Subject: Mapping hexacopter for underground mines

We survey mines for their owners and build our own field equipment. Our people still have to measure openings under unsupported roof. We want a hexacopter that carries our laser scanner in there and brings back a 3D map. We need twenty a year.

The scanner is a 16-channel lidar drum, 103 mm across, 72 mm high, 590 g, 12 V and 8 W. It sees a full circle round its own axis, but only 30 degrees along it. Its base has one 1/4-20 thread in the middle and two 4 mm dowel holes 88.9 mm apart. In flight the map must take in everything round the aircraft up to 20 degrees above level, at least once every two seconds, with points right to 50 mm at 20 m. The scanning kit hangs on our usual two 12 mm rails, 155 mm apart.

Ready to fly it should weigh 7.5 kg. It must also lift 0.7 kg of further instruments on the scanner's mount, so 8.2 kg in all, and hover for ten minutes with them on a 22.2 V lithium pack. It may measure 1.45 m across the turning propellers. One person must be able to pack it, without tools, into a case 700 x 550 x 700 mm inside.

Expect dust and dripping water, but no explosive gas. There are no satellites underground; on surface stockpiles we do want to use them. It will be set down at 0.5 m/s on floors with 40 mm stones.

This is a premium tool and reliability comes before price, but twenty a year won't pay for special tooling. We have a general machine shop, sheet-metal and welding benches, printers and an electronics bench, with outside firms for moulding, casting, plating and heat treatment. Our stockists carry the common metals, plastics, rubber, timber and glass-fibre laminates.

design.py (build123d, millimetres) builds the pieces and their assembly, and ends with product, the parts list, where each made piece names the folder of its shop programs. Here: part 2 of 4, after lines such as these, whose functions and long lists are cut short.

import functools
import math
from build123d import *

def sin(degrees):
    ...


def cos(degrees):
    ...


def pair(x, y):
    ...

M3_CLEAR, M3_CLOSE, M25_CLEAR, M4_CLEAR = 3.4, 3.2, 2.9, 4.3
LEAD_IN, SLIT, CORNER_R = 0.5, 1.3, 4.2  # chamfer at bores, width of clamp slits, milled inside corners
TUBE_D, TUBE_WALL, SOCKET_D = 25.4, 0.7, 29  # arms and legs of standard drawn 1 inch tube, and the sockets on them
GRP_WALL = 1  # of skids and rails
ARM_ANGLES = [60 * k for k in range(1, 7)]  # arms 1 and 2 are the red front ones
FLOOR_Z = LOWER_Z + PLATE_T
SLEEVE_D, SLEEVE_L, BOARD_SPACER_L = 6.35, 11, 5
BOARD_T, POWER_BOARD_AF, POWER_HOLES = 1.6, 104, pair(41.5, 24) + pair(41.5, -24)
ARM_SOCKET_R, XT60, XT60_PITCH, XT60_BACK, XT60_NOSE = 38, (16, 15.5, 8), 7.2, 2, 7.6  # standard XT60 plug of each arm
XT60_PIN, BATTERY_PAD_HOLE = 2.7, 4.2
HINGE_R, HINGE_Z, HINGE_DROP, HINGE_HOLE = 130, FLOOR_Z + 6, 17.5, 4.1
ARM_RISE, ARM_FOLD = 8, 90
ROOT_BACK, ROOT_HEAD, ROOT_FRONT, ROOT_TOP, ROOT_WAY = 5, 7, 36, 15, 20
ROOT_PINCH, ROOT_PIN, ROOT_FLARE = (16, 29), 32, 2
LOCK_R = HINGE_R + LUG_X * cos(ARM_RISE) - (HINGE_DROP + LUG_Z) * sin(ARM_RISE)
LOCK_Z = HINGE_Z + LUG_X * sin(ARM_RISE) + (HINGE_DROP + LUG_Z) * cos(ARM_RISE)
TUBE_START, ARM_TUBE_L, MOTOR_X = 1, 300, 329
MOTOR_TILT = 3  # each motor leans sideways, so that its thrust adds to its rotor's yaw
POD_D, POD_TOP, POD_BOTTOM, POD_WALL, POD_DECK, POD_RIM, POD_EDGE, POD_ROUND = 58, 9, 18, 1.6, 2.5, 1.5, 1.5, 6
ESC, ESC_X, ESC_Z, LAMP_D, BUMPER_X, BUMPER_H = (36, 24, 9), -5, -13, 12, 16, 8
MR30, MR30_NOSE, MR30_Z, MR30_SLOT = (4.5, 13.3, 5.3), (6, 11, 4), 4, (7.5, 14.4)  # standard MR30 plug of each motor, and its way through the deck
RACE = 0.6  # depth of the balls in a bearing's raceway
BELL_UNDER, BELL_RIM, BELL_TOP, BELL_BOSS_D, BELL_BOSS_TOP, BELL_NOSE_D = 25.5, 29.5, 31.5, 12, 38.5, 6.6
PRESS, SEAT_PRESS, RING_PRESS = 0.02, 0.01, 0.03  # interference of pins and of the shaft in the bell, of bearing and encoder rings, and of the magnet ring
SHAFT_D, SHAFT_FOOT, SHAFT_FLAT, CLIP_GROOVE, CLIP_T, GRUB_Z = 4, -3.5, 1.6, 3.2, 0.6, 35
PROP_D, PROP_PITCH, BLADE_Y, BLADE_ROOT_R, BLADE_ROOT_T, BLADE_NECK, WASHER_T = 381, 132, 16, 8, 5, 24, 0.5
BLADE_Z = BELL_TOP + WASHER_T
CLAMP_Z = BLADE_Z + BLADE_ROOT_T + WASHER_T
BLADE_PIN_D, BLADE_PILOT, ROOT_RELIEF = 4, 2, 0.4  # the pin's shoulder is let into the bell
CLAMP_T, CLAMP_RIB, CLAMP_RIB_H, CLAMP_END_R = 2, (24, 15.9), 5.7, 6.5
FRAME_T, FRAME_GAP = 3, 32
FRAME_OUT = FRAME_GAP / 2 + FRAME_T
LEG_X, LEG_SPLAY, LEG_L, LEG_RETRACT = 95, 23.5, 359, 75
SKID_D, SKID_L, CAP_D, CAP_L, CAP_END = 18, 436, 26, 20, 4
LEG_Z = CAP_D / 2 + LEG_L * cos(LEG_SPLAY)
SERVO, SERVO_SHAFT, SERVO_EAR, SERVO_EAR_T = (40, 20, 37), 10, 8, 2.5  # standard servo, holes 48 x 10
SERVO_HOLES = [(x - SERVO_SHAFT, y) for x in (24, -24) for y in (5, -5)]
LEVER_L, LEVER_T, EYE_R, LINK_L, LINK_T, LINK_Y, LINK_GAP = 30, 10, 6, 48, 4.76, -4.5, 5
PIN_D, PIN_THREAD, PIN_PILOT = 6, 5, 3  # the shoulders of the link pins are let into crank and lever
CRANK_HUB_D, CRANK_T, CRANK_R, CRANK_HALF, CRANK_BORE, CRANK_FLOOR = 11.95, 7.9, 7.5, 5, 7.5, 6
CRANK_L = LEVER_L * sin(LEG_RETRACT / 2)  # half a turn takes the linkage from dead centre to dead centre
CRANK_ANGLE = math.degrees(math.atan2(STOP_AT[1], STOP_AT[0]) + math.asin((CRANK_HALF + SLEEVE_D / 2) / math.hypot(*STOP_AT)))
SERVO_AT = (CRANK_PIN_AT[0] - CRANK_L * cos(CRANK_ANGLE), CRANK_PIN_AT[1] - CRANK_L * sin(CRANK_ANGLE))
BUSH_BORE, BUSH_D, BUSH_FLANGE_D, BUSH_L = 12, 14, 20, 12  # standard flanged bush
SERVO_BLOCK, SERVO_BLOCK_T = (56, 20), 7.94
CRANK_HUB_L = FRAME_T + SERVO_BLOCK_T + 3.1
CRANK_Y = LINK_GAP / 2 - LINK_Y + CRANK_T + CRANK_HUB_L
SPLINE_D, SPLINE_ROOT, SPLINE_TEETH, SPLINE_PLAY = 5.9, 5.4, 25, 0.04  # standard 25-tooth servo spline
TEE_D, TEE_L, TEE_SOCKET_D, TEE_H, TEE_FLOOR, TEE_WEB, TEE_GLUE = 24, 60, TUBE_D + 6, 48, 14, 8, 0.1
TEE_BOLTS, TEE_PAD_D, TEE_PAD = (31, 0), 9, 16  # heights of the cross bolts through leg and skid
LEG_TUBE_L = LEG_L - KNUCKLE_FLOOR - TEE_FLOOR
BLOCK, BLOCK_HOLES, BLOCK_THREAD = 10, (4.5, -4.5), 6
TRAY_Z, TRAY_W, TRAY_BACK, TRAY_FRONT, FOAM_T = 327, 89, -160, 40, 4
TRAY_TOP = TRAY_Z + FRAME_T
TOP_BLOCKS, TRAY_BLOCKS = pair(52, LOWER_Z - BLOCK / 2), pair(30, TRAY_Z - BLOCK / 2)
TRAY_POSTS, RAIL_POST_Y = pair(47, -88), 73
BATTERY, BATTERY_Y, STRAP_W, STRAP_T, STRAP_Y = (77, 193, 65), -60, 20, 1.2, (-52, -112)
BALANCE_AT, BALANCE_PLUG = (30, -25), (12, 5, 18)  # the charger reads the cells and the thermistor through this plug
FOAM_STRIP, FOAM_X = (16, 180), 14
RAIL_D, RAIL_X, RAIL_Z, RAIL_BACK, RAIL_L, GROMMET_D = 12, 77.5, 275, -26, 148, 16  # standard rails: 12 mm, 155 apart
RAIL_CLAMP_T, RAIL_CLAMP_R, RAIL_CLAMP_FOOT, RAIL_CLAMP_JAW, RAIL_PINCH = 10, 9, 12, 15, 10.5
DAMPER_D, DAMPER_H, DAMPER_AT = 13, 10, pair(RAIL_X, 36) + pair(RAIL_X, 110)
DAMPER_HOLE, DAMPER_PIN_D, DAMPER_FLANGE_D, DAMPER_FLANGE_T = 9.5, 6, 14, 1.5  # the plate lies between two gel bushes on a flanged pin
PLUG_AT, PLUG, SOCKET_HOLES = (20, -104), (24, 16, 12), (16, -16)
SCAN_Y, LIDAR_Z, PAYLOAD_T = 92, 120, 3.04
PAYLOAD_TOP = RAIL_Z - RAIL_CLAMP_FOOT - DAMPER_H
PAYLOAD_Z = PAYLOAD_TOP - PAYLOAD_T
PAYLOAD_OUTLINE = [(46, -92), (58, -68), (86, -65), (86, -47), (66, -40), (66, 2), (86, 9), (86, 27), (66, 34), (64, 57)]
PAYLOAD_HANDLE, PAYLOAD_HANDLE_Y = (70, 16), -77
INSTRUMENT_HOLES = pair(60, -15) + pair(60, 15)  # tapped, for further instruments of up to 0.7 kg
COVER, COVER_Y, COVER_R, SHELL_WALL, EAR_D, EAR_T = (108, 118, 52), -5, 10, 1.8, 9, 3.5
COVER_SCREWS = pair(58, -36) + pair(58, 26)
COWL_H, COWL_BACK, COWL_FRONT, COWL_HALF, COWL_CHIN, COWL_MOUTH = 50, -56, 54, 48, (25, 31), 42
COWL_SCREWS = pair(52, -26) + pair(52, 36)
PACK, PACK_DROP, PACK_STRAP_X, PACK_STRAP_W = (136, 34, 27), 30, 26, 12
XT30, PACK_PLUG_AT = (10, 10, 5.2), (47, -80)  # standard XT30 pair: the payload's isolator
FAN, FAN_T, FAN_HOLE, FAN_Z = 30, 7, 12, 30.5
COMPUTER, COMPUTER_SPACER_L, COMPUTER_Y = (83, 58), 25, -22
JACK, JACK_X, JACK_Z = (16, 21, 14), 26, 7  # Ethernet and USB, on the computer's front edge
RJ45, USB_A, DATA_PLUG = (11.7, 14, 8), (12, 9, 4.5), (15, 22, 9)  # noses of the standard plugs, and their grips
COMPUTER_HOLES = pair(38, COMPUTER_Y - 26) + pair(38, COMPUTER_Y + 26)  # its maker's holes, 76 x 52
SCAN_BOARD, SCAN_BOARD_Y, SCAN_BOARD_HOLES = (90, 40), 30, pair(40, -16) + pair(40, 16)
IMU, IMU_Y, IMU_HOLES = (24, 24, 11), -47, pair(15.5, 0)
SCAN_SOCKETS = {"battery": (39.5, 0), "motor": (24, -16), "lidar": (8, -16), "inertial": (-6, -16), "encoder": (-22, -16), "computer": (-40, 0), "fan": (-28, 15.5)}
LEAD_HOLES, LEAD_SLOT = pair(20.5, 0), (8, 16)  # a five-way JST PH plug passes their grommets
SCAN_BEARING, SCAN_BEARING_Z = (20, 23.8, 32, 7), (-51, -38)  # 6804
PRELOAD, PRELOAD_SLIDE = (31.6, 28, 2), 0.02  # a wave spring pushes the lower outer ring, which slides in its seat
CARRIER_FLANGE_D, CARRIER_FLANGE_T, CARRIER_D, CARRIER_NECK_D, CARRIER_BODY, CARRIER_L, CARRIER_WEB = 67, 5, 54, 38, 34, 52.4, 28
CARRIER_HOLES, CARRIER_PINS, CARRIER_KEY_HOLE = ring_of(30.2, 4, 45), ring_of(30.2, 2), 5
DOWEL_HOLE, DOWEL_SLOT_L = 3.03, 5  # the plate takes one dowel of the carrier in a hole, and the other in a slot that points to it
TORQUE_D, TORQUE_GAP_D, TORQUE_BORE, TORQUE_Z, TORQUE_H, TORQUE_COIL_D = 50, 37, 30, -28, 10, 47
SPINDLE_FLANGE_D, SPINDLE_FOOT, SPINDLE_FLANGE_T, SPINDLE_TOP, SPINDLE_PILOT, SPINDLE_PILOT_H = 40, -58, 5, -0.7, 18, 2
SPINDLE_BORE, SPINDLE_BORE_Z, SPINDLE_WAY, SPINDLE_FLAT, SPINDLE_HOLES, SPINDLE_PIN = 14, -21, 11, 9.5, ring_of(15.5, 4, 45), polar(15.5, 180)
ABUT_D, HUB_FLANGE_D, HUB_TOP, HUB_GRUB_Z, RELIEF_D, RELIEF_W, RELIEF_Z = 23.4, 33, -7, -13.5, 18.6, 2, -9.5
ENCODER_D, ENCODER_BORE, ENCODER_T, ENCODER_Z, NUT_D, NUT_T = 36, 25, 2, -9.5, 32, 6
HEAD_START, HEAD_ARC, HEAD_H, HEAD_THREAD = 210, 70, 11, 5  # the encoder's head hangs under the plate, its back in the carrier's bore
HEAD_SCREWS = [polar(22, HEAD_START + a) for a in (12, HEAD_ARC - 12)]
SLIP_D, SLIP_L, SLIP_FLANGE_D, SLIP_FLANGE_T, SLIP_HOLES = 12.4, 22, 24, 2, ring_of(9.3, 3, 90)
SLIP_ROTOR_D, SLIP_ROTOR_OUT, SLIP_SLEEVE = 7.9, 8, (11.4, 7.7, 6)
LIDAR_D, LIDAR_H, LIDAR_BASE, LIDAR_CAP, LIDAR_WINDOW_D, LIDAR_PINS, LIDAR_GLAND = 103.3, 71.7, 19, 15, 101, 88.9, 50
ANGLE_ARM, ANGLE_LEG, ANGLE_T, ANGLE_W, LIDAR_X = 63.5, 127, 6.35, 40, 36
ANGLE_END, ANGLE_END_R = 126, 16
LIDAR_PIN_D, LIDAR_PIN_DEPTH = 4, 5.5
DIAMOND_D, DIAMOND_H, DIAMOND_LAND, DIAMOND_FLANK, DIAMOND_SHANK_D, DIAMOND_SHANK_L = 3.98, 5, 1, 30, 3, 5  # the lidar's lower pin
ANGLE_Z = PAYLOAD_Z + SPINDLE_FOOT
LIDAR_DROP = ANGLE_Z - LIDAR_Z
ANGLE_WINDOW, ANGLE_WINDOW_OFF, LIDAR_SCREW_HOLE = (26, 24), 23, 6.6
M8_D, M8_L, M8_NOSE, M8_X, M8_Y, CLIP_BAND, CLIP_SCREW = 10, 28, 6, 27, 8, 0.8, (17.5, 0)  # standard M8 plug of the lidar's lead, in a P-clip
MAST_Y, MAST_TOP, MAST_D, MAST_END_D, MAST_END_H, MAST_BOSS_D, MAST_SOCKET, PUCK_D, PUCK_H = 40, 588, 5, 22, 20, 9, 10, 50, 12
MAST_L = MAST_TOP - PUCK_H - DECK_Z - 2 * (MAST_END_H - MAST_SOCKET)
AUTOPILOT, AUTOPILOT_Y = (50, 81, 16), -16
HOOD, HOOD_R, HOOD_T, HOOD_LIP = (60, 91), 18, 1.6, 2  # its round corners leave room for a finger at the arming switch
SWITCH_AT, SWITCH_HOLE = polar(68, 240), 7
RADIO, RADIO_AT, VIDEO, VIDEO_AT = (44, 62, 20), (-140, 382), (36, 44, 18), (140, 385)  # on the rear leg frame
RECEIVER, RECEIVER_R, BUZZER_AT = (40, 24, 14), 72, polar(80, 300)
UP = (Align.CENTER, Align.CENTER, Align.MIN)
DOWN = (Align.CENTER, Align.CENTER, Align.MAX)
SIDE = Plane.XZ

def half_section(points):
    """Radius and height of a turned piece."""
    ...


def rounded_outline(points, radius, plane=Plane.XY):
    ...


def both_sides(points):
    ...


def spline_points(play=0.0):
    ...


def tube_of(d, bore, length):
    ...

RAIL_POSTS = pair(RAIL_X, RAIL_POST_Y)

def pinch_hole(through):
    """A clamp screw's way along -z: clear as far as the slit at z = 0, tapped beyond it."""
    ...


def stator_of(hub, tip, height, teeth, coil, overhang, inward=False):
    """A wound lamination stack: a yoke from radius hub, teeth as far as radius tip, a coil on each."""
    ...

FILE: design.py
def make_crank():
    """z runs from the servo's shoulder; the hub turns in the bush."""
    with BuildPart() as crank:
        Cylinder(CRANK_HUB_D / 2, CRANK_HUB_L, align=UP)
        with BuildSketch(Plane.XY.offset(CRANK_HUB_L)) as arm:
            Circle(CRANK_R)
            with Locations((CRANK_L / 2, 0)):
                SlotCenterToCenter(CRANK_L, 2 * CRANK_HALF)
            fillet([v for v in arm.vertices() if 0 < v.X < CRANK_R and abs(v.Y) > 1], CORNER_R)
        extrude(amount=CRANK_T)
        with BuildSketch():
            Polygon(*spline_points(SPLINE_PLAY), align=None)
        extrude(amount=CRANK_HUB_L + CRANK_T, mode=Mode.SUBTRACT)
        with Locations((0, 0, CRANK_FLOOR)):
            Cylinder(CRANK_BORE / 2, CRANK_HUB_L + CRANK_T, align=UP, mode=Mode.SUBTRACT)
        with Locations((CRANK_L, 0, CRANK_HUB_L + CRANK_T)):
            CounterBoreHole(PIN_THREAD / 2, PIN_D / 2, PIN_PILOT)
    return crank.part


def make_link():
    with BuildPart() as link:
        with BuildSketch():
            with Locations((LINK_L / 2, 0)):
                SlotCenterToCenter(LINK_L, 2 * EYE_R)
        extrude(amount=LINK_T)
        with Locations((0, 0), (LINK_L, 0)):
            Hole(PIN_D / 2)
    return link.part


def cross_drilled(d, wall, length, z):
    with BuildPart() as tube:
        add(tube_of(d, d - 2 * wall, length))
        with Locations(Location((0, 0, z), (0, 90, 0))):
            Hole(M3_CLOSE / 2)
    return tube.part


def make_leg_tube():
    return cross_drilled(TUBE_D, TUBE_WALL, LEG_TUBE_L, TEE_BOLTS[0] - TEE_FLOOR)


def make_skid():
    return cross_drilled(SKID_D, GRP_WALL, SKID_L, SKID_L / 2)


def make_tee():
    """The leg is bonded into its closed socket and the skid into its through bore, and a cross bolt pins each."""
    r, bore = TEE_SOCKET_D / 2, TUBE_D / 2 + TEE_GLUE
    with BuildPart() as tee:
        with Locations(SIDE):
            Cylinder(TEE_D / 2, TEE_L)
        chamfer(tee.edges().filter_by(GeomType.CIRCLE), 1)
        revolve(half_section([(0, 0), (TEE_D / 2 - 1, 0), (r, TEE_FLOOR - 2), (r, TEE_H - 1.5), (r - 1.5, TEE_H), (0, TEE_H)]), Axis.Z)
        extrude(rounded_outline(both_sides([(TEE_L / 2 - 2, 2), (TEE_L / 2 - 2, 14), (12, TEE_H - 4)]), 4, Plane.YZ), TEE_WEB / 2, both=True)
        bolts = [Location((0, 0, z), (0, 90, 0)) for z in TEE_BOLTS]
        with Locations(*bolts):
            Cylinder(TEE_PAD_D / 2, 2 * TEE_PAD)
        with Locations(SIDE):
            Hole(SKID_D / 2 + TEE_GLUE)
        with Locations((0, 0, TEE_H)):
            CounterSinkHole(bore, bore + LEAD_IN, TEE_H - TEE_FLOOR, 90)
        with Locations(*bolts):
            Hole(M3_CLEAR / 2)
    return tee.part


TRAY_SCREWS = [(x, y) for x, _ in TRAY_BLOCKS for y in BLOCK_HOLES]
TRAY_SLOTS, TRAY_WINDOWS = [p for y in STRAP_Y for p in pair(BATTERY[0] / 2 + 1.8, y)], [(0, -82), (0, -10)]
TRAY_HOLES = [(M3_CLOSE, TRAY_SCREWS + TRAY_POSTS)]


def make_battery_tray():
    half, (post_x, post_y) = TRAY_W / 2 - 0.5, TRAY_POSTS[0]
    outline = [(half, TRAY_BACK), (half + 2, post_y - 36), (post_x + 6, post_y - 6), (post_x + 6, post_y + 6), (half + 2, post_y + 50), (half, post_y + 60), (half, TRAY_FRONT)]
    with BuildPart() as tray:
        extrude(rounded_outline(both_sides(outline), 6), FRAME_T, dir=(0, 0, 1))
        with BuildSketch():
            with Locations(*TRAY_SLOTS):
                SlotCenterToCenter(STRAP_W + 1, 3.6, rotation=90)
            for d, places in TRAY_HOLES:
                with Locations(*places):
                    Circle(d / 2)
            with Locations(*TRAY_WINDOWS):
                SlotOverall(56, 10, rotation=90)
        extrude(amount=FRAME_T, mode=Mode.SUBTRACT)
    return tray.part


def pad_of(width, length):
    with BuildPart() as pad:
        with BuildSketch():
            RectangleRounded(width, length, 3)
        extrude(amount=FOAM_T)
    return pad.part


def make_battery_pad():
    return pad_of(*FOAM_STRIP)


def make_autopilot_pad():
    return pad_of(AUTOPILOT[0] - 4, AUTOPILOT[1] - 8)


def make_rail():
    return tube_of(RAIL_D, RAIL_D - 2 * GRP_WALL, RAIL_L)


def make_rail_clamp():
    """About the rail, which runs along y; the foot takes a damper or a post."""
    outline = [(-RAIL_CLAMP_R, -RAIL_CLAMP_FOOT), (RAIL_CLAMP_JAW, -RAIL_CLAMP_FOOT), (RAIL_CLAMP_JAW, RAIL_CLAMP_R), (-RAIL_CLAMP_R, RAIL_CLAMP_R)]
    with BuildPart() as clamp:
        with BuildSketch(SIDE) as side:
            Polygon(*outline, align=None)
            fillet(side.vertices().sort_by_distance((-RAIL_CLAMP_R, RAIL_CLAMP_R))[0], RAIL_CLAMP_R - 1)
            fillet([v for v in side.vertices() if v.X > RAIL_CLAMP_R or v.Y < -RAIL_CLAMP_R], 1.5)
            Circle(RAIL_D / 2, mode=Mode.SUBTRACT)
        extrude(amount=RAIL_CLAMP_T / 2, both=True)
        chamfer([e for e in clamp.edges().filter_by(GeomType.CIRCLE) if abs(e.radius - RAIL_D / 2) < 0.01], 0.3)
        Box(RAIL_CLAMP_JAW, RAIL_CLAMP_T, SLIT, align=(Align.MIN, Align.CENTER, Align.CENTER), mode=Mode.SUBTRACT)
        with Locations((RAIL_PINCH, 0)):
            add(pinch_hole(RAIL_CLAMP_FOOT), mode=Mode.SUBTRACT)
        Cylinder(1.5, RAIL_CLAMP_FOOT, align=DOWN, mode=Mode.SUBTRACT)
    return clamp.part


# ---------------------------------------------------------------- mapping payload, about the scanner's axis
DAMPER_PIN_L = 2 * DAMPER_H + PAYLOAD_T
DAMPER_PIN_OUTSIDE = [(DAMPER_PIN_D / 2 - LEAD_IN, DAMPER_PIN_L), (DAMPER_PIN_D / 2, DAMPER_PIN_L - LEAD_IN), (DAMPER_PIN_D / 2, 0), (DAMPER_FLANGE_D / 2, 0), (DAMPER_FLANGE_D / 2, -DAMPER_FLANGE_T)]


def make_damper_pin():
    """Screwed hard to a rail clamp. Its flange, wider than the plate's hole, carries the payload on the lower bush and cannot let it drop."""
    with BuildPart() as pin:
        revolve(half_section([(0, DAMPER_PIN_L)] + DAMPER_PIN_OUTSIDE + [(0, -DAMPER_FLANGE_T)]), Axis.Z)
        Hole(M3_CLOSE / 2)
    return pin.part


DAMPER_HOLES = [(x, y - SCAN_Y) for x, y in DAMPER_AT]
SCAN_BOARD_SCREWS = [(x, y + SCAN_BOARD_Y) for x, y in SCAN_BOARD_HOLES]
IMU_SCREWS = [(x, y + IMU_Y) for x, y in IMU_HOLES]
PAYLOAD_CUT = [(M3_CLEAR, CARRIER_HOLES), (DAMPER_HOLE, DAMPER_HOLES), (SLIP_D + 0.4, [(0, 0)])]
PAYLOAD_DRILLED = [(2.2, HEAD_SCREWS)]
PAYLOAD_TAPPED = [(3, SCAN_BOARD_SCREWS + COMPUTER_HOLES + IMU_SCREWS + INSTRUMENT_HOLES), (2.5, COVER_SCREWS + COWL_SCREWS), (2, SLIP_HOLES)]
PAYLOAD_REAMED = [(DOWEL_HOLE, CARRIER_PINS[:1])]


def make_payload_plate():
    with BuildPart() as plate:
        extrude(rounded_outline(both_sides(PAYLOAD_OUTLINE), 6), PAYLOAD_T, dir=(0, 0, 1))
        with BuildSketch():
            with Locations((0, PAYLOAD_HANDLE_Y)):
                SlotOverall(*PAYLOAD_HANDLE)
            with Locations(*LEAD_HOLES):
                SlotOverall(*LEAD_SLOT[::-1], rotation=90)
            with Locations(CARRIER_PINS[1]):
                SlotOverall(DOWEL_SLOT_L, DOWEL_HOLE)
            for d, places in PAYLOAD_CUT + PAYLOAD_DRILLED + PAYLOAD_TAPPED + PAYLOAD_REAMED:
                with Locations(*places):
                    Circle(d / 2)
        extrude(amount=PAYLOAD_T, mode=Mode.SUBTRACT)
    return plate.part


def ears(screws):
    with BuildSketch() as tabs:
        for x, y in screws:
            with Locations((x - math.copysign(3, x), y)):
                SlotCenterToCenter(6, EAR_D)
    return tabs.sketch


FAN_AT = (0, COVER_Y + COVER[1] / 2 - SHELL_WALL, FAN_Z)
FAN_SCREWS = [(x, z) for x in (FAN_HOLE, -FAN_HOLE) for z in (FAN_HOLE, -FAN_HOLE)]
COVER_PORT, COVER_PORT_X = (22, 14), 24


def make_payload_cover():
    width, length, height = COVER
    with BuildPart() as cover:
        with BuildSketch():
            with Locations((0, COVER_Y)):
                RectangleRounded(width, length, COVER_R)
        extrude(amount=height)
        chamfer(cover.edges().group_by(Axis.Z)[-1], 5)
        extrude(ears(COVER_SCREWS), EAR_T)
        with BuildPart(mode=Mode.SUBTRACT) as room:
            with BuildSketch():
                with Locations((0, COVER_Y)):
                    RectangleRounded(width - 2 * SHELL_WALL, length - 2 * SHELL_WALL, COVER_R - SHELL_WALL)
            extrude(amount=height - SHELL_WALL)
            chamfer(room.edges().group_by(Axis.Z)[-1], 4)
        with Locations(*COVER_SCREWS):
            Hole(M25_CLEAR / 2)
        with BuildSketch(Plane.YZ):  # air leaves on both sides
            with Locations((COMPUTER_Y, 32)):
                with GridLocations(6, 1, 7, 1):
                    SlotOverall(20, 2.5, rotation=90)
        extrude(amount=width, both=True, mode=Mode.SUBTRACT)
        with BuildSketch(SIDE.offset(-FAN_AT[1] + 1)):  # the fan's grille and screws
            with Locations((0, FAN_Z)):
                for x in (-9, -4.5, 0, 4.5, 9):
                    with Locations((x, 0)):
                        SlotOverall(26 - abs(x), 3, rotation=90)
                with Locations(*FAN_SCREWS):
                    Circle(M25_CLEAR / 2)
        extrude(amount=-SHELL_WALL - 2, mode=Mode.SUBTRACT)
        with Locations((COVER_PORT_X, COVER_Y - length / 2, 0)):  # port for the supply and data leads
            Box(COVER_PORT[0], 4 * SHELL_WALL, COVER_PORT[1], align=UP, mode=Mode.SUBTRACT)
    return cover.part


def cowl_body(inset):
    top = [(COWL_HALF - inset, COWL_BACK + inset), (COWL_HALF - inset, COWL_FRONT - inset)]
    chin = [(COWL_HALF - 2 - inset, COWL_BACK + inset), (COWL_CHIN[0] - inset, COWL_CHIN[1] - inset)]
    with BuildPart() as body:
        loft([rounded_outline(both_sides(top), 10 - inset), rounded_outline(both_sides(chin), 10 - inset, Plane.XY.offset(inset - COWL_H))], ruled=True)
    return body.part


def make_scanner_cowl():
    with BuildPart() as cowl:
        add(cowl_body(0))
        extrude(ears(COWL_SCREWS), -EAR_T)
        with Locations((0, COWL_BACK, -PACK_DROP - PACK[2] / 2)):  # ledge under the payload's battery
            Box(2 * PACK_STRAP_X - PACK_STRAP_W - 4, 20, COWL_H - PACK_DROP - PACK[2] / 2, align=(Align.CENTER, Align.MAX, Align.MAX))
        add(cowl_body(SHELL_WALL + 0.2), mode=Mode.SUBTRACT)
        Hole(COWL_MOUTH / 2)
        with Locations(*COWL_SCREWS):
            Hole(M25_CLEAR / 2)
        with Locations(*[(x, COWL_BACK, -PACK_DROP + side * (PACK[2] / 2 + 1)) for x, _ in pair(PACK_STRAP_X, 0) for side in (1, -1)]):
            Box(PACK_STRAP_W + 1, 8, 2, mode=Mode.SUBTRACT)
    return cowl.part


SCAN_SEAT, SLIDING_SEAT = (SCAN_BEARING[2] - SEAT_PRESS) / 2, (SCAN_BEARING[2] + PRELOAD_SLIDE) / 2
SPACER_Z, WEB_HIGH = SCAN_BEARING_Z[0] + SCAN_BEARING[3], SCAN_BEARING_Z[1]
WEB_LOW = SPACER_Z + PRELOAD[2]
MOTOR_FLOOR = SCAN_BEARING_Z[1] + SCAN_BEARING[3]
CARRIER_OUTSIDE = [(CARRIER_NECK_D / 2 - LEAD_IN, -CARRIER_L), (CARRIER_NECK_D / 2, LEAD_IN - CARRIER_L), (CARRIER_NECK_D / 2, -CARRIER_BODY), (CARRIER_D / 2 - 1.5, -CARRIER_BODY), (CARRIER_D / 2, 1.5 - CARRIER_BODY), (CARRIER_D / 2, -CARRIER_FLANGE_T), (CARRIER_FLANGE_D / 2, -CARRIER_FLANGE_T)]
CARRIER_UPPER_BORE = [(TORQUE_D / 2 + 0.02 + LEAD_IN, 0), (TORQUE_D / 2 + 0.02, -LEAD_IN), (TORQUE_D / 2 + 0.02, TORQUE_Z), (TORQUE_COIL_D / 2 + 0.5, TORQUE_Z), (TORQUE_COIL_D / 2 + 0.5, MOTOR_FLOOR), (SCAN_SEAT + 0.3, MOTOR_FLOOR), (SCAN_SEAT, MOTOR_FLOOR - 0.3), (SCAN_SEAT, WEB_HIGH), (CARRIER_WEB / 2, WEB_HIGH), (CARRIER_WEB / 2, WEB_LOW)]
CARRIER_LOWER_BORE = [(SLIDING_SEAT + LEAD_IN, -CARRIER_L), (SLIDING_SEAT, LEAD_IN - CARRIER_L), (SLIDING_SEAT, WEB_LOW), (CARRIER_WEB / 2, WEB_LOW)]


def make_bearing_carrier():
    with BuildPart() as carrier:
        revolve(half_section(CARRIER_OUTSIDE + [(CARRIER_FLANGE_D / 2, 0)] + CARRIER_UPPER_BORE + CARRIER_LOWER_BORE[-2::-1]), Axis.Z)
        with Locations(*CARRIER_HOLES):
            Hole(1.5)
        with Locations(*CARRIER_PINS):
            Hole((3 - PRESS) / 2)
        with Locations(Location((0, 0, HUB_GRUB_Z), (90, 0, 0))):  # a key reaches the hub's set screw
            Cylinder(CARRIER_KEY_HOLE / 2, CARRIER_D, align=UP, mode=Mode.SUBTRACT)
    return carrier.part


JOURNAL = SCAN_BEARING[0] / 2
SPINDLE_UPPER = [(JOURNAL - 0.8, SPINDLE_TOP), (JOURNAL, SPINDLE_TOP - 0.8), (JOURNAL, SCAN_BEARING_Z[0]), (ABUT_D / 2, SCAN_BEARING_Z[0]), (ABUT_D / 2, SPINDLE_FOOT + SPINDLE_FLANGE_T), (SPINDLE_FLANGE_D / 2, SPINDLE_FOOT + SPINDLE_FLANGE_T), (SPINDLE_FLANGE_D / 2, SPINDLE_FOOT)]
SPINDLE_LOWER = [(SPINDLE_PILOT / 2 - 0.02 - LEAD_IN, SPINDLE_FOOT - SPINDLE_PILOT_H), (SPINDLE_PILOT / 2 - 0.02, SPINDLE_FOOT - SPINDLE_PILOT_H + LEAD_IN), (SPINDLE_PILOT / 2 - 0.02, SPINDLE_FOOT), (SPINDLE_FLANGE_D / 2, SPINDLE_FOOT)]
SPINDLE_INSIDE = [(SPINDLE_BORE / 2 + LEAD_IN, SPINDLE_TOP), (SPINDLE_BORE / 2, SPINDLE_TOP - LEAD_IN), (SPINDLE_BORE / 2, SPINDLE_BORE_Z + (SPINDLE_BORE - SPINDLE_WAY) / 2), (SPINDLE_WAY / 2, SPINDLE_BORE_Z)]
SPINDLE_FLAT_W = 6.35


def make_spindle():
    """Its top carries the M20 x 1 thread of a KM4 lock nut."""
    with BuildPart() as spindle:
        revolve(half_section(SPINDLE_UPPER + SPINDLE_LOWER[-2::-1] + [(SPINDLE_WAY / 2, SPINDLE_FOOT - SPINDLE_PILOT_H)] + SPINDLE_INSIDE[::-1]), Axis.Z)
        with Locations((0, 0, RELIEF_Z)):
            add(tube_of(ABUT_D, RELIEF_D, RELIEF_W), mode=Mode.SUBTRACT)
        with Locations((0, -SPINDLE_FLAT, HUB_GRUB_Z)):
            Box(ABUT_D, 2, SPINDLE_FLAT_W, align=(Align.CENTER, Align.MAX, Align.CENTER), mode=Mode.SUBTRACT)
        with Locations(*SPINDLE_HOLES):
            Hole(1.5)
        with Locations(SPINDLE_PIN):
            Hole((3 - PRESS) / 2)
    return spindle.part


def make_bearing_spacer():
    with BuildPart() as spacer:
        add(tube_of(ABUT_D, 2 * JOURNAL + 0.1, WEB_HIGH - SPACER_Z))
    return spacer.part


HUB_SEAT, HUB_SPIGOT = TORQUE_BORE / 2 - 0.02, ENCODER_BORE / 2 - 0.02
HUB_UPPER = [(HUB_SPIGOT - 0.3, HUB_TOP), (HUB_SPIGOT, HUB_TOP - 0.3), (HUB_SPIGOT, ENCODER_Z), (HUB_SEAT - LEAD_IN, ENCODER_Z), (HUB_SEAT, ENCODER_Z - LEAD_IN), (HUB_SEAT, TORQUE_Z), (HUB_FLANGE_D / 2, TORQUE_Z), (HUB_FLANGE_D / 2, MOTOR_FLOOR + 1.5)]
HUB_LOWER = [(ABUT_D / 2, MOTOR_FLOOR), (ABUT_D / 2, MOTOR_FLOOR + 1.5), (HUB_FLANGE_D / 2, MOTOR_FLOOR + 1.5)]
HUB_INSIDE = [(JOURNAL + 0.32, HUB_TOP), (JOURNAL + 0.02, HUB_TOP - 0.3), (JOURNAL + 0.02, MOTOR_FLOOR)]


def make_rotor_hub():
    """Its spigot centres the encoder ring, and stands above it to take the nut."""
    with BuildPart() as hub:
        revolve(half_section(HUB_UPPER + HUB_LOWER[-2::-1] + HUB_INSIDE[::-1]), Axis.Z)
        with Locations(Location((0, 0, HUB_GRUB_Z), (90, 0, 0))):
            Cylinder(1.5, HUB_FLANGE_D, align=UP, mode=Mode.SUBTRACT)
    return hub.part


ANGLE_X = LIDAR_X + ANGLE_T
LIDAR_PIN_SEATS = [(d, -LIDAR_DROP + side * LIDAR_PINS / 2) for d, side in ((LIDAR_PIN_D, 1), (DIAMOND_SHANK_D, -1))]


def make_lidar_bracket():
    """A length of stock angle; z = 0 is the spindle's flange."""
    with BuildPart() as bracket:
        with BuildSketch():
            with Locations((ANGLE_X, 0)):
                Rectangle(ANGLE_X, ANGLE_W, align=(Align.MAX, Align.CENTER))
            Circle(ANGLE_W / 2)
        extrude(amount=-ANGLE_T)
        with BuildSketch(Plane.YZ.offset(LIDAR_X)) as leg:
            Rectangle(ANGLE_W, ANGLE_END, align=(Align.CENTER, Align.MAX))
            fillet(leg.vertices().group_by(Axis.Y)[0], ANGLE_END_R)
            with Locations(*[(0, -LIDAR_DROP + side * ANGLE_WINDOW_OFF) for side in (1, -1)]):
                RectangleRounded(*ANGLE_WINDOW, 6, mode=Mode.SUBTRACT)
            with Locations((0, -LIDAR_DROP)):
                Circle(LIDAR_SCREW_HOLE / 2, mode=Mode.SUBTRACT)
            for d, z in LIDAR_PIN_SEATS:
                with Locations((0, z)):
                    Circle((d - PRESS) / 2, mode=Mode.SUBTRACT)
        extrude(amount=ANGLE_T)
        CounterSinkHole(SPINDLE_PILOT / 2, SPINDLE_PILOT / 2 + LEAD_IN, counter_sink_angle=90)
        with Locations(*SPINDLE_HOLES):
            Hole(M3_CLOSE / 2)
        with Locations(SPINDLE_PIN):
            Hole(3.1 / 2)
        with Locations(CLIP_SCREW):
            Hole(1.5)
    return bracket.part


def make_scanner_board():
    with BuildPart() as board:
        Box(*SCAN_BOARD, BOARD_T, align=UP)
        with Locations(*SCAN_BOARD_HOLES):
            Hole(M3_CLOSE / 2)
        with Locations(SCAN_SOCKETS["battery"]):  # pins of a standard XT30 plug
            with GridLocations(1, 5, 1, 2):
                Hole(0.9)
    return board.part


# ---------------------------------------------------------------- mast
MAST_OUTSIDE = [(MAST_BOSS_D / 2 - LEAD_IN, MAST_END_H), (MAST_BOSS_D / 2, MAST_END_H - LEAD_IN), (MAST_BOSS_D / 2, 6), (MAST_BOSS_D / 2 + 3, 3), (MAST_END_D / 2 - 1, 3), (MAST_END_D / 2, 2), (MAST_END_D / 2, 0)]

def make_mast_end():
    """The foot, and upside down the seat of the compass."""
    with BuildPart() as end:
        revolve(half_section([(0, MAST_END_H)] + MAST_OUTSIDE + [(0, 0)]), Axis.Z)
        with Locations((0, 0, MAST_END_H)):
            CounterBoreHole(1.5, MAST_D / 2 + 0.05, MAST_SOCKET)
    return end.part


def make_autopilot_hood():
    """Taped onto the autopilot; its lip ends above the leads."""
    with BuildPart() as hood:
        with BuildSketch():
            RectangleRounded(*HOOD, HOOD_R)
        extrude(amount=HOOD_T)
        with BuildSketch():
            RectangleRounded(*HOOD, HOOD_R)
            RectangleRounded(HOOD[0] - 2 * HOOD_T, HOOD[1] - 2 * HOOD_T, HOOD_R - HOOD_T, mode=Mode.SUBTRACT)
        extrude(amount=-HOOD_LIP)
    return hood.part


def make_mast_rod():
    with BuildPart() as rod:
        Cylinder(MAST_D / 2, MAST_L, align=UP)
    return rod.part


# ---------------------------------------------------------------- standard parts
CAP_HEAD = {2: (3.8, 2, 1.5), 2.5: (4.5, 2.5, 2), 3: (5.5, 3, 2.5), 4: (7, 4, 3), 6.35: (9.5, 6.35, 4.76)}
BUTTON_HEAD = {2.5: (4.7, 1.4, 1.5), 3: (5.7, 1.65, 2), 4: (7.6, 2.2, 2.5)}
NYLOC = {3: (5.5, 2.4, 4), 4: (7, 3.2, 5)}


def screw_of(section, top, key, depth):
    with BuildPart() as screw:
        revolve(half_section(section), Axis.Z)
        with BuildSketch(Plane.XY.offset(top)):
            RegularPolygon(key / 2, 6, major_radius=False)
        extrude(amount=-depth, mode=Mode.SUBTRACT)
    return screw.part


def shank(d, length):
    return [(0, -length), (0.38 * d, -length), (d / 2, 0.12 * d - length), (d / 2, 0)]


@functools.cache
def cap_screw(d, length):
    head, high, key = CAP_HEAD[d]
    return screw_of(shank(d, length) + [(head / 2, 0), (head / 2, 0.9 * high), (0.46 * head, high), (0, high)], high, key, 0.55 * high)


@functools.cache
def button_screw(d, length):
    head, high, key = BUTTON_HEAD[d]
    return screw_of(shank(d, length) + [(head / 2, 0), (head / 2, 0.15 * high), (0.455 * head, 0.4 * high), (0.35 * head, 0.78 * high), (0.22 * head, high), (0, high)], high, key, 0.6 * high)


def set_screw(d, length):
    return screw_of(shank(d, length) + [(0, 0)], 0, d / 2, d / 2)


SHOULDER = {4: (3, 4, 7, 3, 2), 6: (5, 4.5, 10, 4.5, 3)}  # thread, its length, head, its height, key


def shoulder_screw(d, length):
    (thread, reach, head, high, key), r = SHOULDER[d], d / 2 - 0.02
    return screw_of([(0, -length - reach), (thread / 2, -length - reach), (thread / 2, -length), (r, -length), (r, 0), (head / 2, 0), (head / 2, high), (0, high)], high, key, 0.6 * high)


def flange_screw():
    return screw_of(shank(3, 8) + [(3.45, 0), (3.45, 0.7), (2.6, 0.7), (2, 1.35), (1.25, 1.65), (0, 1.65)], 1.65, 2, 1)


@functools.cache
def nyloc_nut(d):
    flats, hexagon, high = NYLOC[d]
    with BuildPart() as nut:
        with BuildSketch():
            RegularPolygon(flats / 2, 6, major_radius=False)
        extrude(amount=hexagon)
        with Locations((0, 0, hexagon)):
            Cone(0.47 * flats, 0.4 * flats, high - hexagon, align=UP)
        Hole(d / 2)
    return nut.part


def dowel(d, length):
    with BuildPart() as pin:
        Cylinder(d / 2, length, align=UP)
        chamfer(pin.edges().filter_by(GeomType.CIRCLE), 0.1 * d)
    return pin.part


def make_diamond_pin():
    """Its head stands on z = 0, shut in between the bracket and the floor of the lidar's hole.
    It bears toward +y and -y only, and so takes up an error in the distance to the round pin, which lies along x."""
    slope = sin(DIAMOND_FLANK) / cos(DIAMOND_FLANK)
    waist = (DIAMOND_LAND + math.sqrt(DIAMOND_D ** 2 - DIAMOND_LAND ** 2) * slope) / 2
    with BuildPart() as pin:
        Cylinder(DIAMOND_D / 2, DIAMOND_H, align=UP)
        chamfer(pin.edges().group_by(Axis.Z)[-1], LEAD_IN)
        with BuildSketch():
            Polygon((waist, 0), (0, waist / slope), (-waist, 0), (0, -waist / slope), align=None)
        extrude(amount=DIAMOND_H, mode=Mode.INTERSECT)
        Cylinder(DIAMOND_SHANK_D / 2, DIAMOND_SHANK_L, align=DOWN)
        chamfer(pin.edges().group_by(Axis.Z)[0], 0.3)
    return pin.part


def rubber_foot(height):
    with BuildPart() as foot:
        Cone(4.2, 5, height, align=DOWN)
    return foot.part


def e_clip():
    with BuildPart() as clip:
        add(tube_of(7, CLIP_GROOVE, CLIP_T))
        Box(7, 2.7, 2 * CLIP_T, align=(Align.MIN, Align.CENTER, Align.CENTER), mode=Mode.SUBTRACT)
    return clip.part


def inner_ring(bearing):
    bore, inner, _, width = bearing
    with BuildPart() as ring:
        add(tube_of(inner, bore, width))
        with Locations((0, 0, width / 2)):  # the raceway
            Torus(inner / 2, RACE, mode=Mode.SUBTRACT)
    return ring.part


def outer_ring(bearing):
    """With its balls and shields, which stand back from the faces."""
    _, inner, outside, width = bearing
    a, b, c = inner / 2 + 0.03, outside / 2 - (inner - bearing[0]) / 2, outside / 2
    with BuildPart() as ring:
        revolve(half_section([(a, 0.3), (b, 0.3), (b, 0), (c, 0), (c, width), (b, width), (b, width - 0.3), (a, width - 0.3)]), Axis.Z)
        with Locations((0, 0, width / 2)):
            Torus(inner / 2, RACE - 0.03)
    return ring.part


def make_lock_nut():
    with BuildPart() as nut:
        add(tube_of(NUT_D, 2 * JOURNAL, NUT_T))
        with PolarLocations(NUT_D / 2, 4):
            Box(4, 4, NUT_T, align=UP, mode=Mode.SUBTRACT)
    return nut.part


def make_bush():
    with BuildPart() as bush:
        revolve(half_section([(BUSH_BORE / 2, 1 - BUSH_L), (BUSH_D / 2 + 0.02, 1 - BUSH_L), (BUSH_D / 2 + 0.02, 0), (BUSH_FLANGE_D / 2, 0), (BUSH_FLANGE_D / 2, 1), (BUSH_BORE / 2, 1)]), Axis.Z)
    return bush.part


def make_grommet():
    a, b, t = 0.97 * RAIL_D / 2, GROMMET_D / 2, FRAME_T / 2
    with BuildPart() as grommet:
        revolve(half_section([(a, -t - 1), (b - 0.5, -t - 1), (b + 0.1, -t), (b + 0.1, t), (b + 2, t), (b + 2, t + 1), (b + 1, t + 2), (a, t + 2)]), Axis.Z)
    return grommet.part


def lining_of(opening, length):
    """Lines an opening from z = 0 down. Its second lip, which is squeezed through, is left off"""
    with BuildPart() as grommet:
        for grow, amount, mode in ((0.1, -length, Mode.ADD), (1, 1, Mode.ADD), (-0.9, 2 * length, Mode.SUBTRACT)):
            with BuildSketch():
                add(opening)
                offset(amount=grow)
            extrude(amount=amount, dir=(0, 0, 1), both=mode == Mode.SUBTRACT, mode=mode)
    return grommet.part


def make_root_bush():
    with BuildPart() as bush:
        add(tube_of(ROOT_WAY + 0.2, ROOT_WAY - 2, TUBE_START + ROOT_BACK - ROOT_FLARE))
        fillet(bush.edges().filter_by(GeomType.CIRCLE).sort_by(SortBy.RADIUS)[:2], 0.8)
    return bush.part


def make_stud_spacer():
    """It makes a stud of its screw, so that the board comes off from above."""
    with BuildPart() as spacer:
        with BuildSketch():
            RegularPolygon(NYLOC[3][0] / 2, 6, major_radius=False)
        extrude(amount=BOARD_SPACER_L)
        Hole(1.5)
    return spacer.part


def make_switch_nut():
    with BuildPart() as nut:
        with BuildSketch():
            RegularPolygon(5, 6, major_radius=False)
        extrude(amount=2)
        Hole(SWITCH_HOLE / 2)
    return nut.part


def make_skid_cap():
    with BuildPart() as cap:
        with Locations((0, 0, CAP_END)):
            Cylinder(CAP_D / 2, CAP_L, align=DOWN)
        fillet(cap.edges().filter_by(GeomType.CIRCLE), 3)
        with Locations(*[(0, 0, CAP_END - CAP_L / 2 + z) for z in (-4, 0, 4)]):  # tread
            Torus(CAP_D / 2, 0.9, mode=Mode.SUBTRACT)
        Cylinder(0.97 * SKID_D / 2, CAP_L, align=DOWN, mode=Mode.SUBTRACT)
    return cap.part


def make_damper():
    """One bush of a pair, as fitted; z = 0 is the plate, and its neck lies in the plate's hole."""
    r, bore, neck = DAMPER_D / 2, DAMPER_PIN_D / 2, DAMPER_HOLE / 2 + 0.1
    with BuildPart() as damper:
        revolve(half_section([(bore, -1.5), (neck, -1.5), (neck, 0), (r - 0.5, 0), (r, 3), (r, DAMPER_H - 3), (r - 0.5, DAMPER_H), (bore, DAMPER_H)]), Axis.Z)
    return damper.part


def strap_of(width, height, band, top_r):
    """A hook-and-loop strap drawn tight round width x height, across y."""
    with BuildPart() as strap:
        for grow, mode in ((STRAP_T, Mode.ADD), (0, Mode.SUBTRACT)):
            with BuildSketch(SIDE) as loop:
                Rectangle(width + 2 * grow, height + 2 * grow)
                fillet(loop.vertices().group_by(Axis.Y)[-1], top_r + grow)
                if grow:
                    fillet(loop.vertices().group_by(Axis.Y)[0], grow)
            extrude(amount=band / 2, both=True, mode=mode)
    return strap.part


# ---------------------------------------------------------------- bought units
def case_of(size, radius=2.5, sockets=()):
    """A unit's case on z = 0, with sockets (x, y, z, width, length, height) sunk into it."""
    with BuildPart() as case:
        with BuildSketch():
            RectangleRounded(size[0], size[1], radius)
        extrude(amount=size[2])
        chamfer(case.edges().group_by(Axis.Z)[-1], min(radius / 2, 1.5))
        for socket in sockets:
            with Locations(socket[:3]):
                Box(*socket[3:], mode=Mode.SUBTRACT)
    return case.part


def pack_of(size, radius):
    with BuildPart() as pack:
        Box(*size)
        fillet(pack.edges(), radius)
    return pack.part


def make_flight_battery():
    """With its balance lead, which hangs out to the right."""
    (x, z), back = BALANCE_AT, -BATTERY[1] / 2
    with BuildPart() as pack:
        add(pack_of(BATTERY, 5))
        with BuildLine():
            FilletPolyline((x, back + 1, z), (x, back - 12, z), (x + 32, back - 12, z), radius=10)
        with BuildSketch(SIDE.offset(-back - 1)):
            with Locations((x, z)):
                SlotOverall(10, 3, rotation=90)
        sweep()
        with Locations((x + 36, back - 12, z)):
            Box(*BALANCE_PLUG)
    return pack.part


def make_speed_controller():
    with BuildPart() as controller:
        Box(*ESC, align=UP)
        with Locations((-6, 0, ESC[2])):  # cooling fins
            with GridLocations(1, 3.6, 1, 6):
                Box(20, 1.8, 2.5, align=DOWN, mode=Mode.SUBTRACT)
        with Locations((ESC[0] / 2, 0, MR30_Z)):
            add(mr30_nose(0), mode=Mode.SUBTRACT)
    return controller.part


def mr30_nose(tight):
    """Keyed by two cut corners; it reaches from x = 0 toward -x."""
    length, half, high = MR30_NOSE[0], MR30_NOSE[1] / 2 + tight, MR30_NOSE[2] / 2 + tight
    with BuildPart() as nose:
        with BuildSketch(Plane.YZ):
            Polygon(*both_sides([(half, -high), (half, high - 1.2), (half - 1.2, high)]), align=None)
        extrude(amount=length, dir=(-1, 0, 0))
    return nose.part


def make_motor_plug():
    with BuildPart() as plug:
        with BuildSketch(Plane.YZ):
            RectangleRounded(*MR30[1:], 2)
        extrude(amount=MR30[0])
        add(mr30_nose(0.01))
    return plug.part


def make_lamp():
    """z = 0 is the pod's floor."""
    r = LAMP_D / 2
    with BuildPart() as lamp:
        revolve(half_section([(0, 2), (r + 1.5, 2), (r + 1.5, 0), (r, 0), (r, -3), (r - 1.5, -4.8), (r - 3.5, -5.7), (0, -6)]), Axis.Z)
    return lamp.part


def make_servo():
    """z = 0 is the case's top, about the output."""
    with BuildPart() as servo:
        with BuildSketch():
            with Locations((-SERVO_SHAFT, 0)):
                RectangleRounded(*SERVO[:2], 1.5)
        extrude(amount=-SERVO[2])
        with BuildSketch(Plane.XY.offset(-SERVO_EAR)):
            with Locations((-SERVO_SHAFT, 0)):
                RectangleRounded(SERVO[0] + 15, SERVO[1] - 1, 2)
            with Locations(*SERVO_HOLES):
                Circle(M3_CLEAR / 2, mode=Mode.SUBTRACT)
        extrude(amount=-SERVO_EAR_T)
        Cylinder(4.05, 8, align=DOWN, mode=Mode.SUBTRACT)
    return servo.part


def make_servo_output():
    with BuildPart() as output:
        with Locations((0, 0, 1)):
            Cylinder(4, 8.95, align=DOWN)
        with BuildSketch(Plane.XY.offset(1)):
            Polygon(*spline_points(), align=None)
        extrude(amount=4)
        with Locations((0, 0, 5)):
            Cylinder(1.5, 8, align=DOWN, mode=Mode.SUBTRACT)
    return output.part


def make_torque_stator():
    return stator_of(TORQUE_D / 2, TORQUE_GAP_D / 2 + 0.4, TORQUE_H, 18, (TORQUE_COIL_D / 2, 20), 2, inward=True)


def make_encoder_head():
    """z = 0 is the payload plate's underside."""
    inner, outer = ENCODER_D / 2 + 0.6, TORQUE_D / 2
    with BuildPart() as head:
        revolve(half_section([(inner, -HEAD_H), (outer, -HEAD_H), (outer, 0), (inner, 0)]).rotate(Axis.Z, HEAD_START), Axis.Z, HEAD_ARC)
        with Locations(*HEAD_SCREWS):
            Hole(1, HEAD_THREAD)
    return head.part


def make_slip_ring():
    with BuildPart() as ring:
        Cylinder(SLIP_FLANGE_D / 2, SLIP_FLANGE_T, align=UP)
        Cylinder(SLIP_D / 2, SLIP_L, align=DOWN)
        with Locations(*SLIP_HOLES):
            Hole(1.1)
        with Locations((0, 0, -SLIP_L)):
            Cylinder(SLIP_ROTOR_D / 2 + 0.05, 12, align=UP, mode=Mode.SUBTRACT)
    return ring.part


def make_slip_ring_rotor():
    with BuildPart() as rotor:
        with Locations((0, 0, -SLIP_L - SLIP_ROTOR_OUT)):
            Cylinder(SLIP_ROTOR_D / 2, SLIP_ROTOR_OUT + 11.95, align=UP)
    return rotor.part


def make_lidar_socket():
    """Along z; the plug comes from +z."""
    with BuildPart() as socket:
        revolve(half_section([(0, -M8_L), (3, -M8_L), (M8_D / 2, 8 - M8_L), (M8_D / 2, 0), (4, 0), (4, -M8_NOSE), (0, -M8_NOSE)]), Axis.Z)
    return socket.part


def make_lidar_plug():
    with BuildPart() as plug:
        revolve(half_section([(0, M8_L), (3, M8_L), (M8_D / 2, M8_L - 8), (M8_D / 2, 0), (4.01, 0), (4.01, 0.5 - M8_NOSE), (0, 0.5 - M8_NOSE)]), Axis.Z)
    return plug.part


M8_Z = -M8_D / 2 - CLIP_BAND


def make_plug_clip():
    """z = 0 is the underside of the lidar bracket's arm."""
    with BuildPart() as clip:
        with BuildSketch(SIDE):
            with Locations((CLIP_SCREW[0] - 3.5, 0)):
                Rectangle(M8_X - CLIP_SCREW[0] + 3.5, 2 * CLIP_BAND, align=(Align.MIN, Align.MAX))
            with Locations((M8_X, M8_Z)):
                Circle(M8_D / 2 + CLIP_BAND)
                Circle(M8_D / 2, mode=Mode.SUBTRACT)
        extrude(amount=4.5, both=True)
        with Locations(CLIP_SCREW):
            Hole(M3_CLEAR / 2)
    return clip.part


def make_lidar_base():
    with BuildPart() as base:
        Cylinder(LIDAR_D / 2, LIDAR_BASE, align=UP)
        chamfer(base.edges().filter_by(GeomType.CIRCLE), 1)
        with Locations(Rot(0, 0, LIDAR_GLAND) * Pos(0, 0, 9) * Rot(0, 90, 0)):
            Cylinder(4.5, LIDAR_D / 2 + 5, align=UP)
        Cylinder(6.35 / 2, 7.5, align=UP, mode=Mode.SUBTRACT)
        with Locations(*pair(LIDAR_PINS / 2, 0)):
            Cylinder(2.03, 5.5, align=UP, mode=Mode.SUBTRACT)
        with Locations((0, 0, LIDAR_BASE)):
            Cylinder(10.05, 9, align=DOWN, mode=Mode.SUBTRACT)
    return base.part


def make_lidar_window():
    return tube_of(LIDAR_WINDOW_D, LIDAR_WINDOW_D - 4, LIDAR_H - LIDAR_BASE - LIDAR_CAP)


def make_lidar_cap():
    with BuildPart() as cap:
        Cylinder(LIDAR_D / 2, LIDAR_CAP, align=UP)
        fillet(cap.edges().group_by(Axis.Z)[-1], 3)
        chamfer(cap.edges().group_by(Axis.Z)[0], 1)
        Cylinder(LIDAR_WINDOW_D / 2 - 2, LIDAR_CAP - 3, align=UP, mode=Mode.SUBTRACT)
        with Locations((0, 0, LIDAR_CAP)):
            Cylinder(LIDAR_D / 2 - 8, 0.5, align=DOWN, mode=Mode.SUBTRACT)
    return cap.part


def make_lidar_head():
    """z = 0 is the top of the lidar's base."""
    with BuildPart() as head:
        revolve(half_section([(0, -8.95), (10, -8.95), (10, 2), (44, 2), (44, 44), (0, 44)]), Axis.Z)
        with Locations((32, 0, 5)):
            Box(20, 80, 30, align=(Align.MIN, Align.CENTER, Align.MIN), mode=Mode.SUBTRACT)
        with Locations(*[Location((32, y, 20), (0, 90, 0)) for y in (14, -14)]):  # sending and receiving lenses
            Cylinder(12, 4, align=UP)
    return head.part


def make_computer():
    with BuildPart() as computer:
        with BuildSketch():
            RectangleRounded(*COMPUTER, 3)
            with Locations(*[(x, y - COMPUTER_Y) for x, y in COMPUTER_HOLES]):
                Circle(M3_CLOSE / 2, mode=Mode.SUBTRACT)
        extrude(amount=BOARD_T)
        with Locations((0, 0, BOARD_T)):  # heat sink
            Box(34, 54, 3, align=UP)
            with GridLocations(3.6, 1, 10, 1):
                Box(1.4, 54, 15, align=UP)
        for side, nose in ((1, RJ45), (-1, USB_A)):
            with Locations((side * JACK_X, COMPUTER[1] / 2, BOARD_T)):
                Box(*JACK, align=(Align.CENTER, Align.MAX, Align.MIN))
                with Locations((0, 0, JACK_Z)):
                    Box(*nose, align=(Align.CENTER, Align.MAX, Align.CENTER), mode=Mode.SUBTRACT)
    return computer.part


def data_plug(nose):
    """y = 0 is the jack's mouth."""
    with BuildPart() as plug:
        Box(*DATA_PLUG, align=(Align.CENTER, Align.MIN, Align.CENTER))
        fillet(plug.edges().filter_by(Axis.Y), 2)
        Box(nose[0] + 0.02, nose[1] - 0.3, nose[2] + 0.02, align=(Align.CENTER, Align.MAX, Align.CENTER))
    return plug.part


def make_inertial_unit():
    with BuildPart() as unit:
        add(case_of(IMU))
        with BuildSketch():
            RectangleRounded(2 * IMU_HOLES[0][0] + 7, IMU[1] - 8, 3)
            with Locations(*IMU_HOLES):
                Circle(M3_CLOSE / 2, mode=Mode.SUBTRACT)
        extrude(amount=3)
    return unit.part


def make_fan():
    with BuildPart() as fan:
        with BuildSketch():
            RectangleRounded(FAN, FAN, 2.5)
            Circle(FAN / 2 - 1, mode=Mode.SUBTRACT)
            Circle(7)
            with PolarLocations(10, 7):
                Rectangle(9.5, 2, rotation=20)
            with Locations(*FAN_SCREWS):
                Circle(1.25, mode=Mode.SUBTRACT)
        extrude(amount=FAN_T)
    return fan.part


def make_compass():
    with BuildPart() as puck:
        Cylinder(PUCK_D / 2, PUCK_H, align=UP)
        fillet(puck.edges().group_by(Axis.Z)[-1], 5)
        chamfer(puck.edges().group_by(Axis.Z)[0], 2)
    return puck.part


def make_battery_socket():
    """Hangs under the lower plate; the plug comes from -y."""
    with BuildPart() as socket:
        Box(PLUG[0], 30, PLUG[2] + 4, align=DOWN)
        with Locations((0, -12)):
            Box(2 * SOCKET_HOLES[0] + 7, 7, 6, align=DOWN)
        with Locations((0, -15.5, -2)):
            Box(PLUG[0] - 4, 9, PLUG[2], align=(Align.CENTER, Align.MIN, Align.MAX), mode=Mode.SUBTRACT)
        with Locations(*[(x, -12) for x in SOCKET_HOLES]):
            Hole(1.5)
    return socket.part


def make_battery_plug():
    with BuildPart() as plug:
        with Locations((0, -6.5, -2)):
            Box(PLUG[0] - 3.98, 9.5, PLUG[2], align=(Align.CENTER, Align.MAX, Align.MAX))
        with Locations((0, -16, -1)):
            Box(*PLUG[:2], PLUG[2] + 2, align=(Align.CENTER, Align.MAX, Align.MAX))
    return plug.part


def make_arm_socket():
    """Lies on the board with its pins at the origin; the plug comes from +x."""
    with BuildPart() as socket:
        with Locations((-XT60_BACK, 0)):
            Box(XT60_BACK + XT60_NOSE, *XT60[1:], align=(Align.MIN, Align.CENTER, Align.MIN))
        extrude(xt60_nose(0), XT60_NOSE, dir=(1, 0, 0))
        with GridLocations(1, XT60_PITCH, 1, 2):
            Cylinder(XT60_PIN / 2 - 0.1, BOARD_T + 1, align=DOWN)
    return socket.part


def xt60_nose(tight):
    half, low, high = XT60[1] / 2 - 1 - tight, 1 + tight, XT60[2] - 1 - tight
    with BuildSketch(Plane.YZ.offset(XT60_NOSE)) as nose:
        Polygon((half, low), (half, high), (2 - half, high), (-half, high - 2), (-half, low + 2), (2 - half, low), align=None)
    return nose.sketch


def make_arm_plug():
    with BuildPart() as plug:
        with Locations((XT60_NOSE, 0, XT60[2] / 2)):
            Box(*XT60[:2], XT60[2] - 0.4, align=(Align.MIN, Align.CENTER, Align.CENTER))
        extrude(xt60_nose(0.01), XT60_NOSE + 0.3, dir=(1, 0, 0), mode=Mode.SUBTRACT)
    return plug.part


def make_payload_socket():
    """The plug comes from +x."""
    with BuildPart() as socket:
        Box(*XT30, align=(Align.MAX, Align.CENTER, Align.MIN))
        with Locations((0, 0, 0.8)):
            Box(5, XT30[1] - 1.6, XT30[2] - 1.6, align=(Align.MAX, Align.CENTER, Align.MIN), mode=Mode.SUBTRACT)
    return socket.part


def make_payload_plug():
    with BuildPart() as plug:
        with Locations((0, 0, XT30[2] / 2)):
            Box(XT30[0], XT30[1], XT30[2] - 0.4, align=(Align.MIN, Align.CENTER, Align.CENTER))
            Box(4.8, XT30[1] - 1.58, XT30[2] - 1.58, align=(Align.MAX, Align.CENTER, Align.CENTER))
    return plug.part


def with_whips(case, whips):
    """A radio's case with its antennas: foot, lean, diameter and length."""
    with BuildPart() as radio:
        add(case)
        for foot, lean, d, length in whips:
            with Locations(Location(foot, lean)):
                Cylinder(d / 2, length, align=UP)
    return radio.part


def make_receiver():
    return with_whips(case_of(RECEIVER), [((0, -6, RECEIVER[2] - 3), (35, 15, 0), 1.6, 48)])


def make_data_radio():
    case = case_of(RADIO, 4, [(0, y, RADIO[2], 32, 2, 2) for y in range(-20, 21, 5)])
    return with_whips(case, [((4 - RADIO[0] / 2, y, 8), (90, lean, 0), 3, 34) for y, lean in ((16, -55), (-14, -75))])


def make_arming_switch():
    with BuildPart() as switch:
        revolve(half_section([(0, -10), (SWITCH_HOLE / 2, -10), (SWITCH_HOLE / 2, 0), (5.5, 0), (5.5, 8), (3, 8), (3, 12), (0, 12)]), Axis.Z)
    return switch.part


# ---------------------------------------------------------------- places
FLIP = Rot(180, 0, 0)
SPOKES = [Rot(0, 0, a) for a in ARM_ANGLES]
HINGES = [s * Pos(HINGE_R, 0, HINGE_Z) for s in SPOKES]
ARMS = [h * Rot(0, -ARM_RISE, 0) * Pos(0, 0, HINGE_DROP) for h in HINGES]
LOCKS = [s * Pos(LOCK_R, 0, LOCK_Z) for s in SPOKES]
PODS = [a * Pos(MOTOR_X, 0, 0) * Rot(MOTOR_TILT if k % 2 else -MOTOR_TILT, 0, 0) for k, a in enumerate(ARMS, 1)]
MOTORS = [p * Pos(0, 0, POD_TOP) for p in PODS]
BLADES = [[m * Pos(0, side * BLADE_Y, BLADE_Z) * Rot(0, 0, 180) for side in (1, -1)] for m in MOTORS]
SIDES = [Rot(0, 0, 0), Rot(0, 0, 180)]  # right leg, left leg
LEGS = [s * Pos(LEG_X, 0, LEG_Z) * Rot(0, 90 - LEG_SPLAY, 0) for s in SIDES]
TEES = [leg * Pos(LEG_L, 0, 0) * Rot(0, -90, 0) for leg in LEGS]
UNDER = Pos(0, SCAN_Y, PAYLOAD_Z)
ABOVE = Pos(0, SCAN_Y, PAYLOAD_TOP)
ANGLE = Pos(0, SCAN_Y, ANGLE_Z)
LIDAR = Pos(LIDAR_X, SCAN_Y, LIDAR_Z) * Rot(0, -90, 0)
BATTERY_Z = TRAY_TOP + FOAM_T + BATTERY[2] / 2
POWER_BOARD_Z = FLOOR_Z + BOARD_SPACER_L
POWER_TOP = POWER_BOARD_Z + BOARD_T
BLADE_PIN_L, SERVO_SEAT = CLAMP_Z + CLAMP_T - BELL_TOP + BLADE_PILOT, FRAME_OUT + SERVO_BLOCK_T
SERVO_BACK = SERVO_SEAT + SLEEVE_L + SERVO_EAR_T
MOTOR_PLUG_AT = (ESC_X + ESC[0] / 2, 0, ESC_Z + MR30_Z)
JACKS = [(x, COMPUTER_Y + COMPUTER[1] / 2, COMPUTER_SPACER_L + BOARD_T + JACK_Z) for x in (JACK_X, -JACK_X)]


def fore(x, y, z):
    """A place whose z points toward +y."""
    return Location((x, y, z), (-90, 0, 0))


def aft(x, y, z):
    """A place whose z points toward -y."""
    return Location((x, y, z), (90, 0, 0))


def upright(points, z):
    return [Pos(x, y, z) for x, y in points]


def hanging(points, z):
    return [Pos(x, y, z) * FLIP for x, y in points]


def copies(piece, places, inside=(Location(),)):
    """The piece at each of the places inside each of the outer places."""
    return [place * spot * piece for place in places for spot in inside]


def numbered(name, k, each=1):
    """The names of the copies that belong to the k-th arm or leg."""
    return [f"{name}-{(k - 1) * each + i + 1}" for i in range(each)]


def every(name, count):
    return numbered(name, 1, count)


def coloured(name, k):
    """Arms 1 and 2 carry the red copies."""
    return f"Front {name.lower()}-{k}" if k <= 2 else f"{name}-{k - 2}"


def tube_name(k):
    return f"{'Arm tube' if k % 2 else 'Arm tube CW'}-{(k + 1) // 2}"


def blade_names(k):
    return numbered("Blade CCW" if k % 2 else "Blade CW", (k + 1) // 2, 2)


def at(place, x=0, y=0, z=0):
    return [round(v, 3) for v in (place * Pos(x, y, z)).position]


def way(place, x, y, z):
    return [round(v, 6) for v in ((place * Pos(x, y, z)).position - place.position).normalized()]


def lead(d, finish, corners, bodies=("frame",), widest=45):
    """A cable along straight runs, bent as widely at each corner as the runs allow; the last body takes the corners that are left."""
    points = [Vector(p) for p in corners]
    runs = [b - a for a, b in zip(points, points[1:])]
    bends = [0] + [math.tan(math.radians(a.get_angle(b)) / 2) for a, b in zip(runs, runs[1:])] + [0]
    room = [0.99 * run.length / max(a + b, 1e-9) for run, a, b in zip(runs, bends, bends[1:])]
    marks = [(0, points[0], runs[0])]
    for k in range(1, len(runs)):
        reach = bends[k] * min(room[k - 1], room[k], widest)
        marks += [(k, points[k] - runs[k - 1].normalized() * reach, runs[k - 1]), (k, points[k] + runs[k].normalized() * reach, runs[k])]
    marks.append((len(runs), points[-1], runs[-1]))
    marks = [mark for mark, after in zip(marks, marks[1:]) if mark[0] == 0 or (after[1] - mark[1]).length > 1] + marks[-1:]
    marks = marks[:1] + [mark for mark in marks[1:] if (mark[1] - points[0]).length > 1]
    return {"d": d, "finish": finish, "through": [[bodies[min(k, len(bodies) - 1)], [round(v, 2) for v in p], [round(v, 4) for v in run.normalized()]] for k, p, run in marks]}


def twin(d, finishes, corners, across, bodies=("frame",)):
    """Two cores side by side; across: the way from one to the other at the start."""
    points = [Vector(p) for p in corners]
    runs = [(b - a).normalized() for a, b in zip(points, points[1:])]
    side = (Vector(across) - runs[0] * runs[0].dot(Vector(across))).normalized() * (d / 2 + 0.1)
    shifts = [side]
    for before, after in zip(runs, runs[1:]):
        lean = side.dot(after) / (1 + before.dot(after))
        shifts.append(side - before * lean)
        side -= (before + after) * lean
    return [lead(d, finish, [p + shift * sign for p, shift in zip(points, shifts + [side])], bodies) for finish, sign in zip(finishes, (1, -1))]


def within(place, *points):
    return [at(place, *p) for p in points]


CRANKS = [s * fore(SERVO_AT[0], -CRANK_Y, SERVO_AT[1]) * Rot(0, 0, -CRANK_ANGLE) for s in SIDES]
RAIL_CLAMPS = [Pos(x, y, RAIL_Z) * Rot(0, 0, 180 * (x < 0)) for x, y in DAMPER_AT] + [Pos(x, y, RAIL_Z) * Rot(0, 0, 180 * (x < 0)) * FLIP for x, y in RAIL_POSTS]
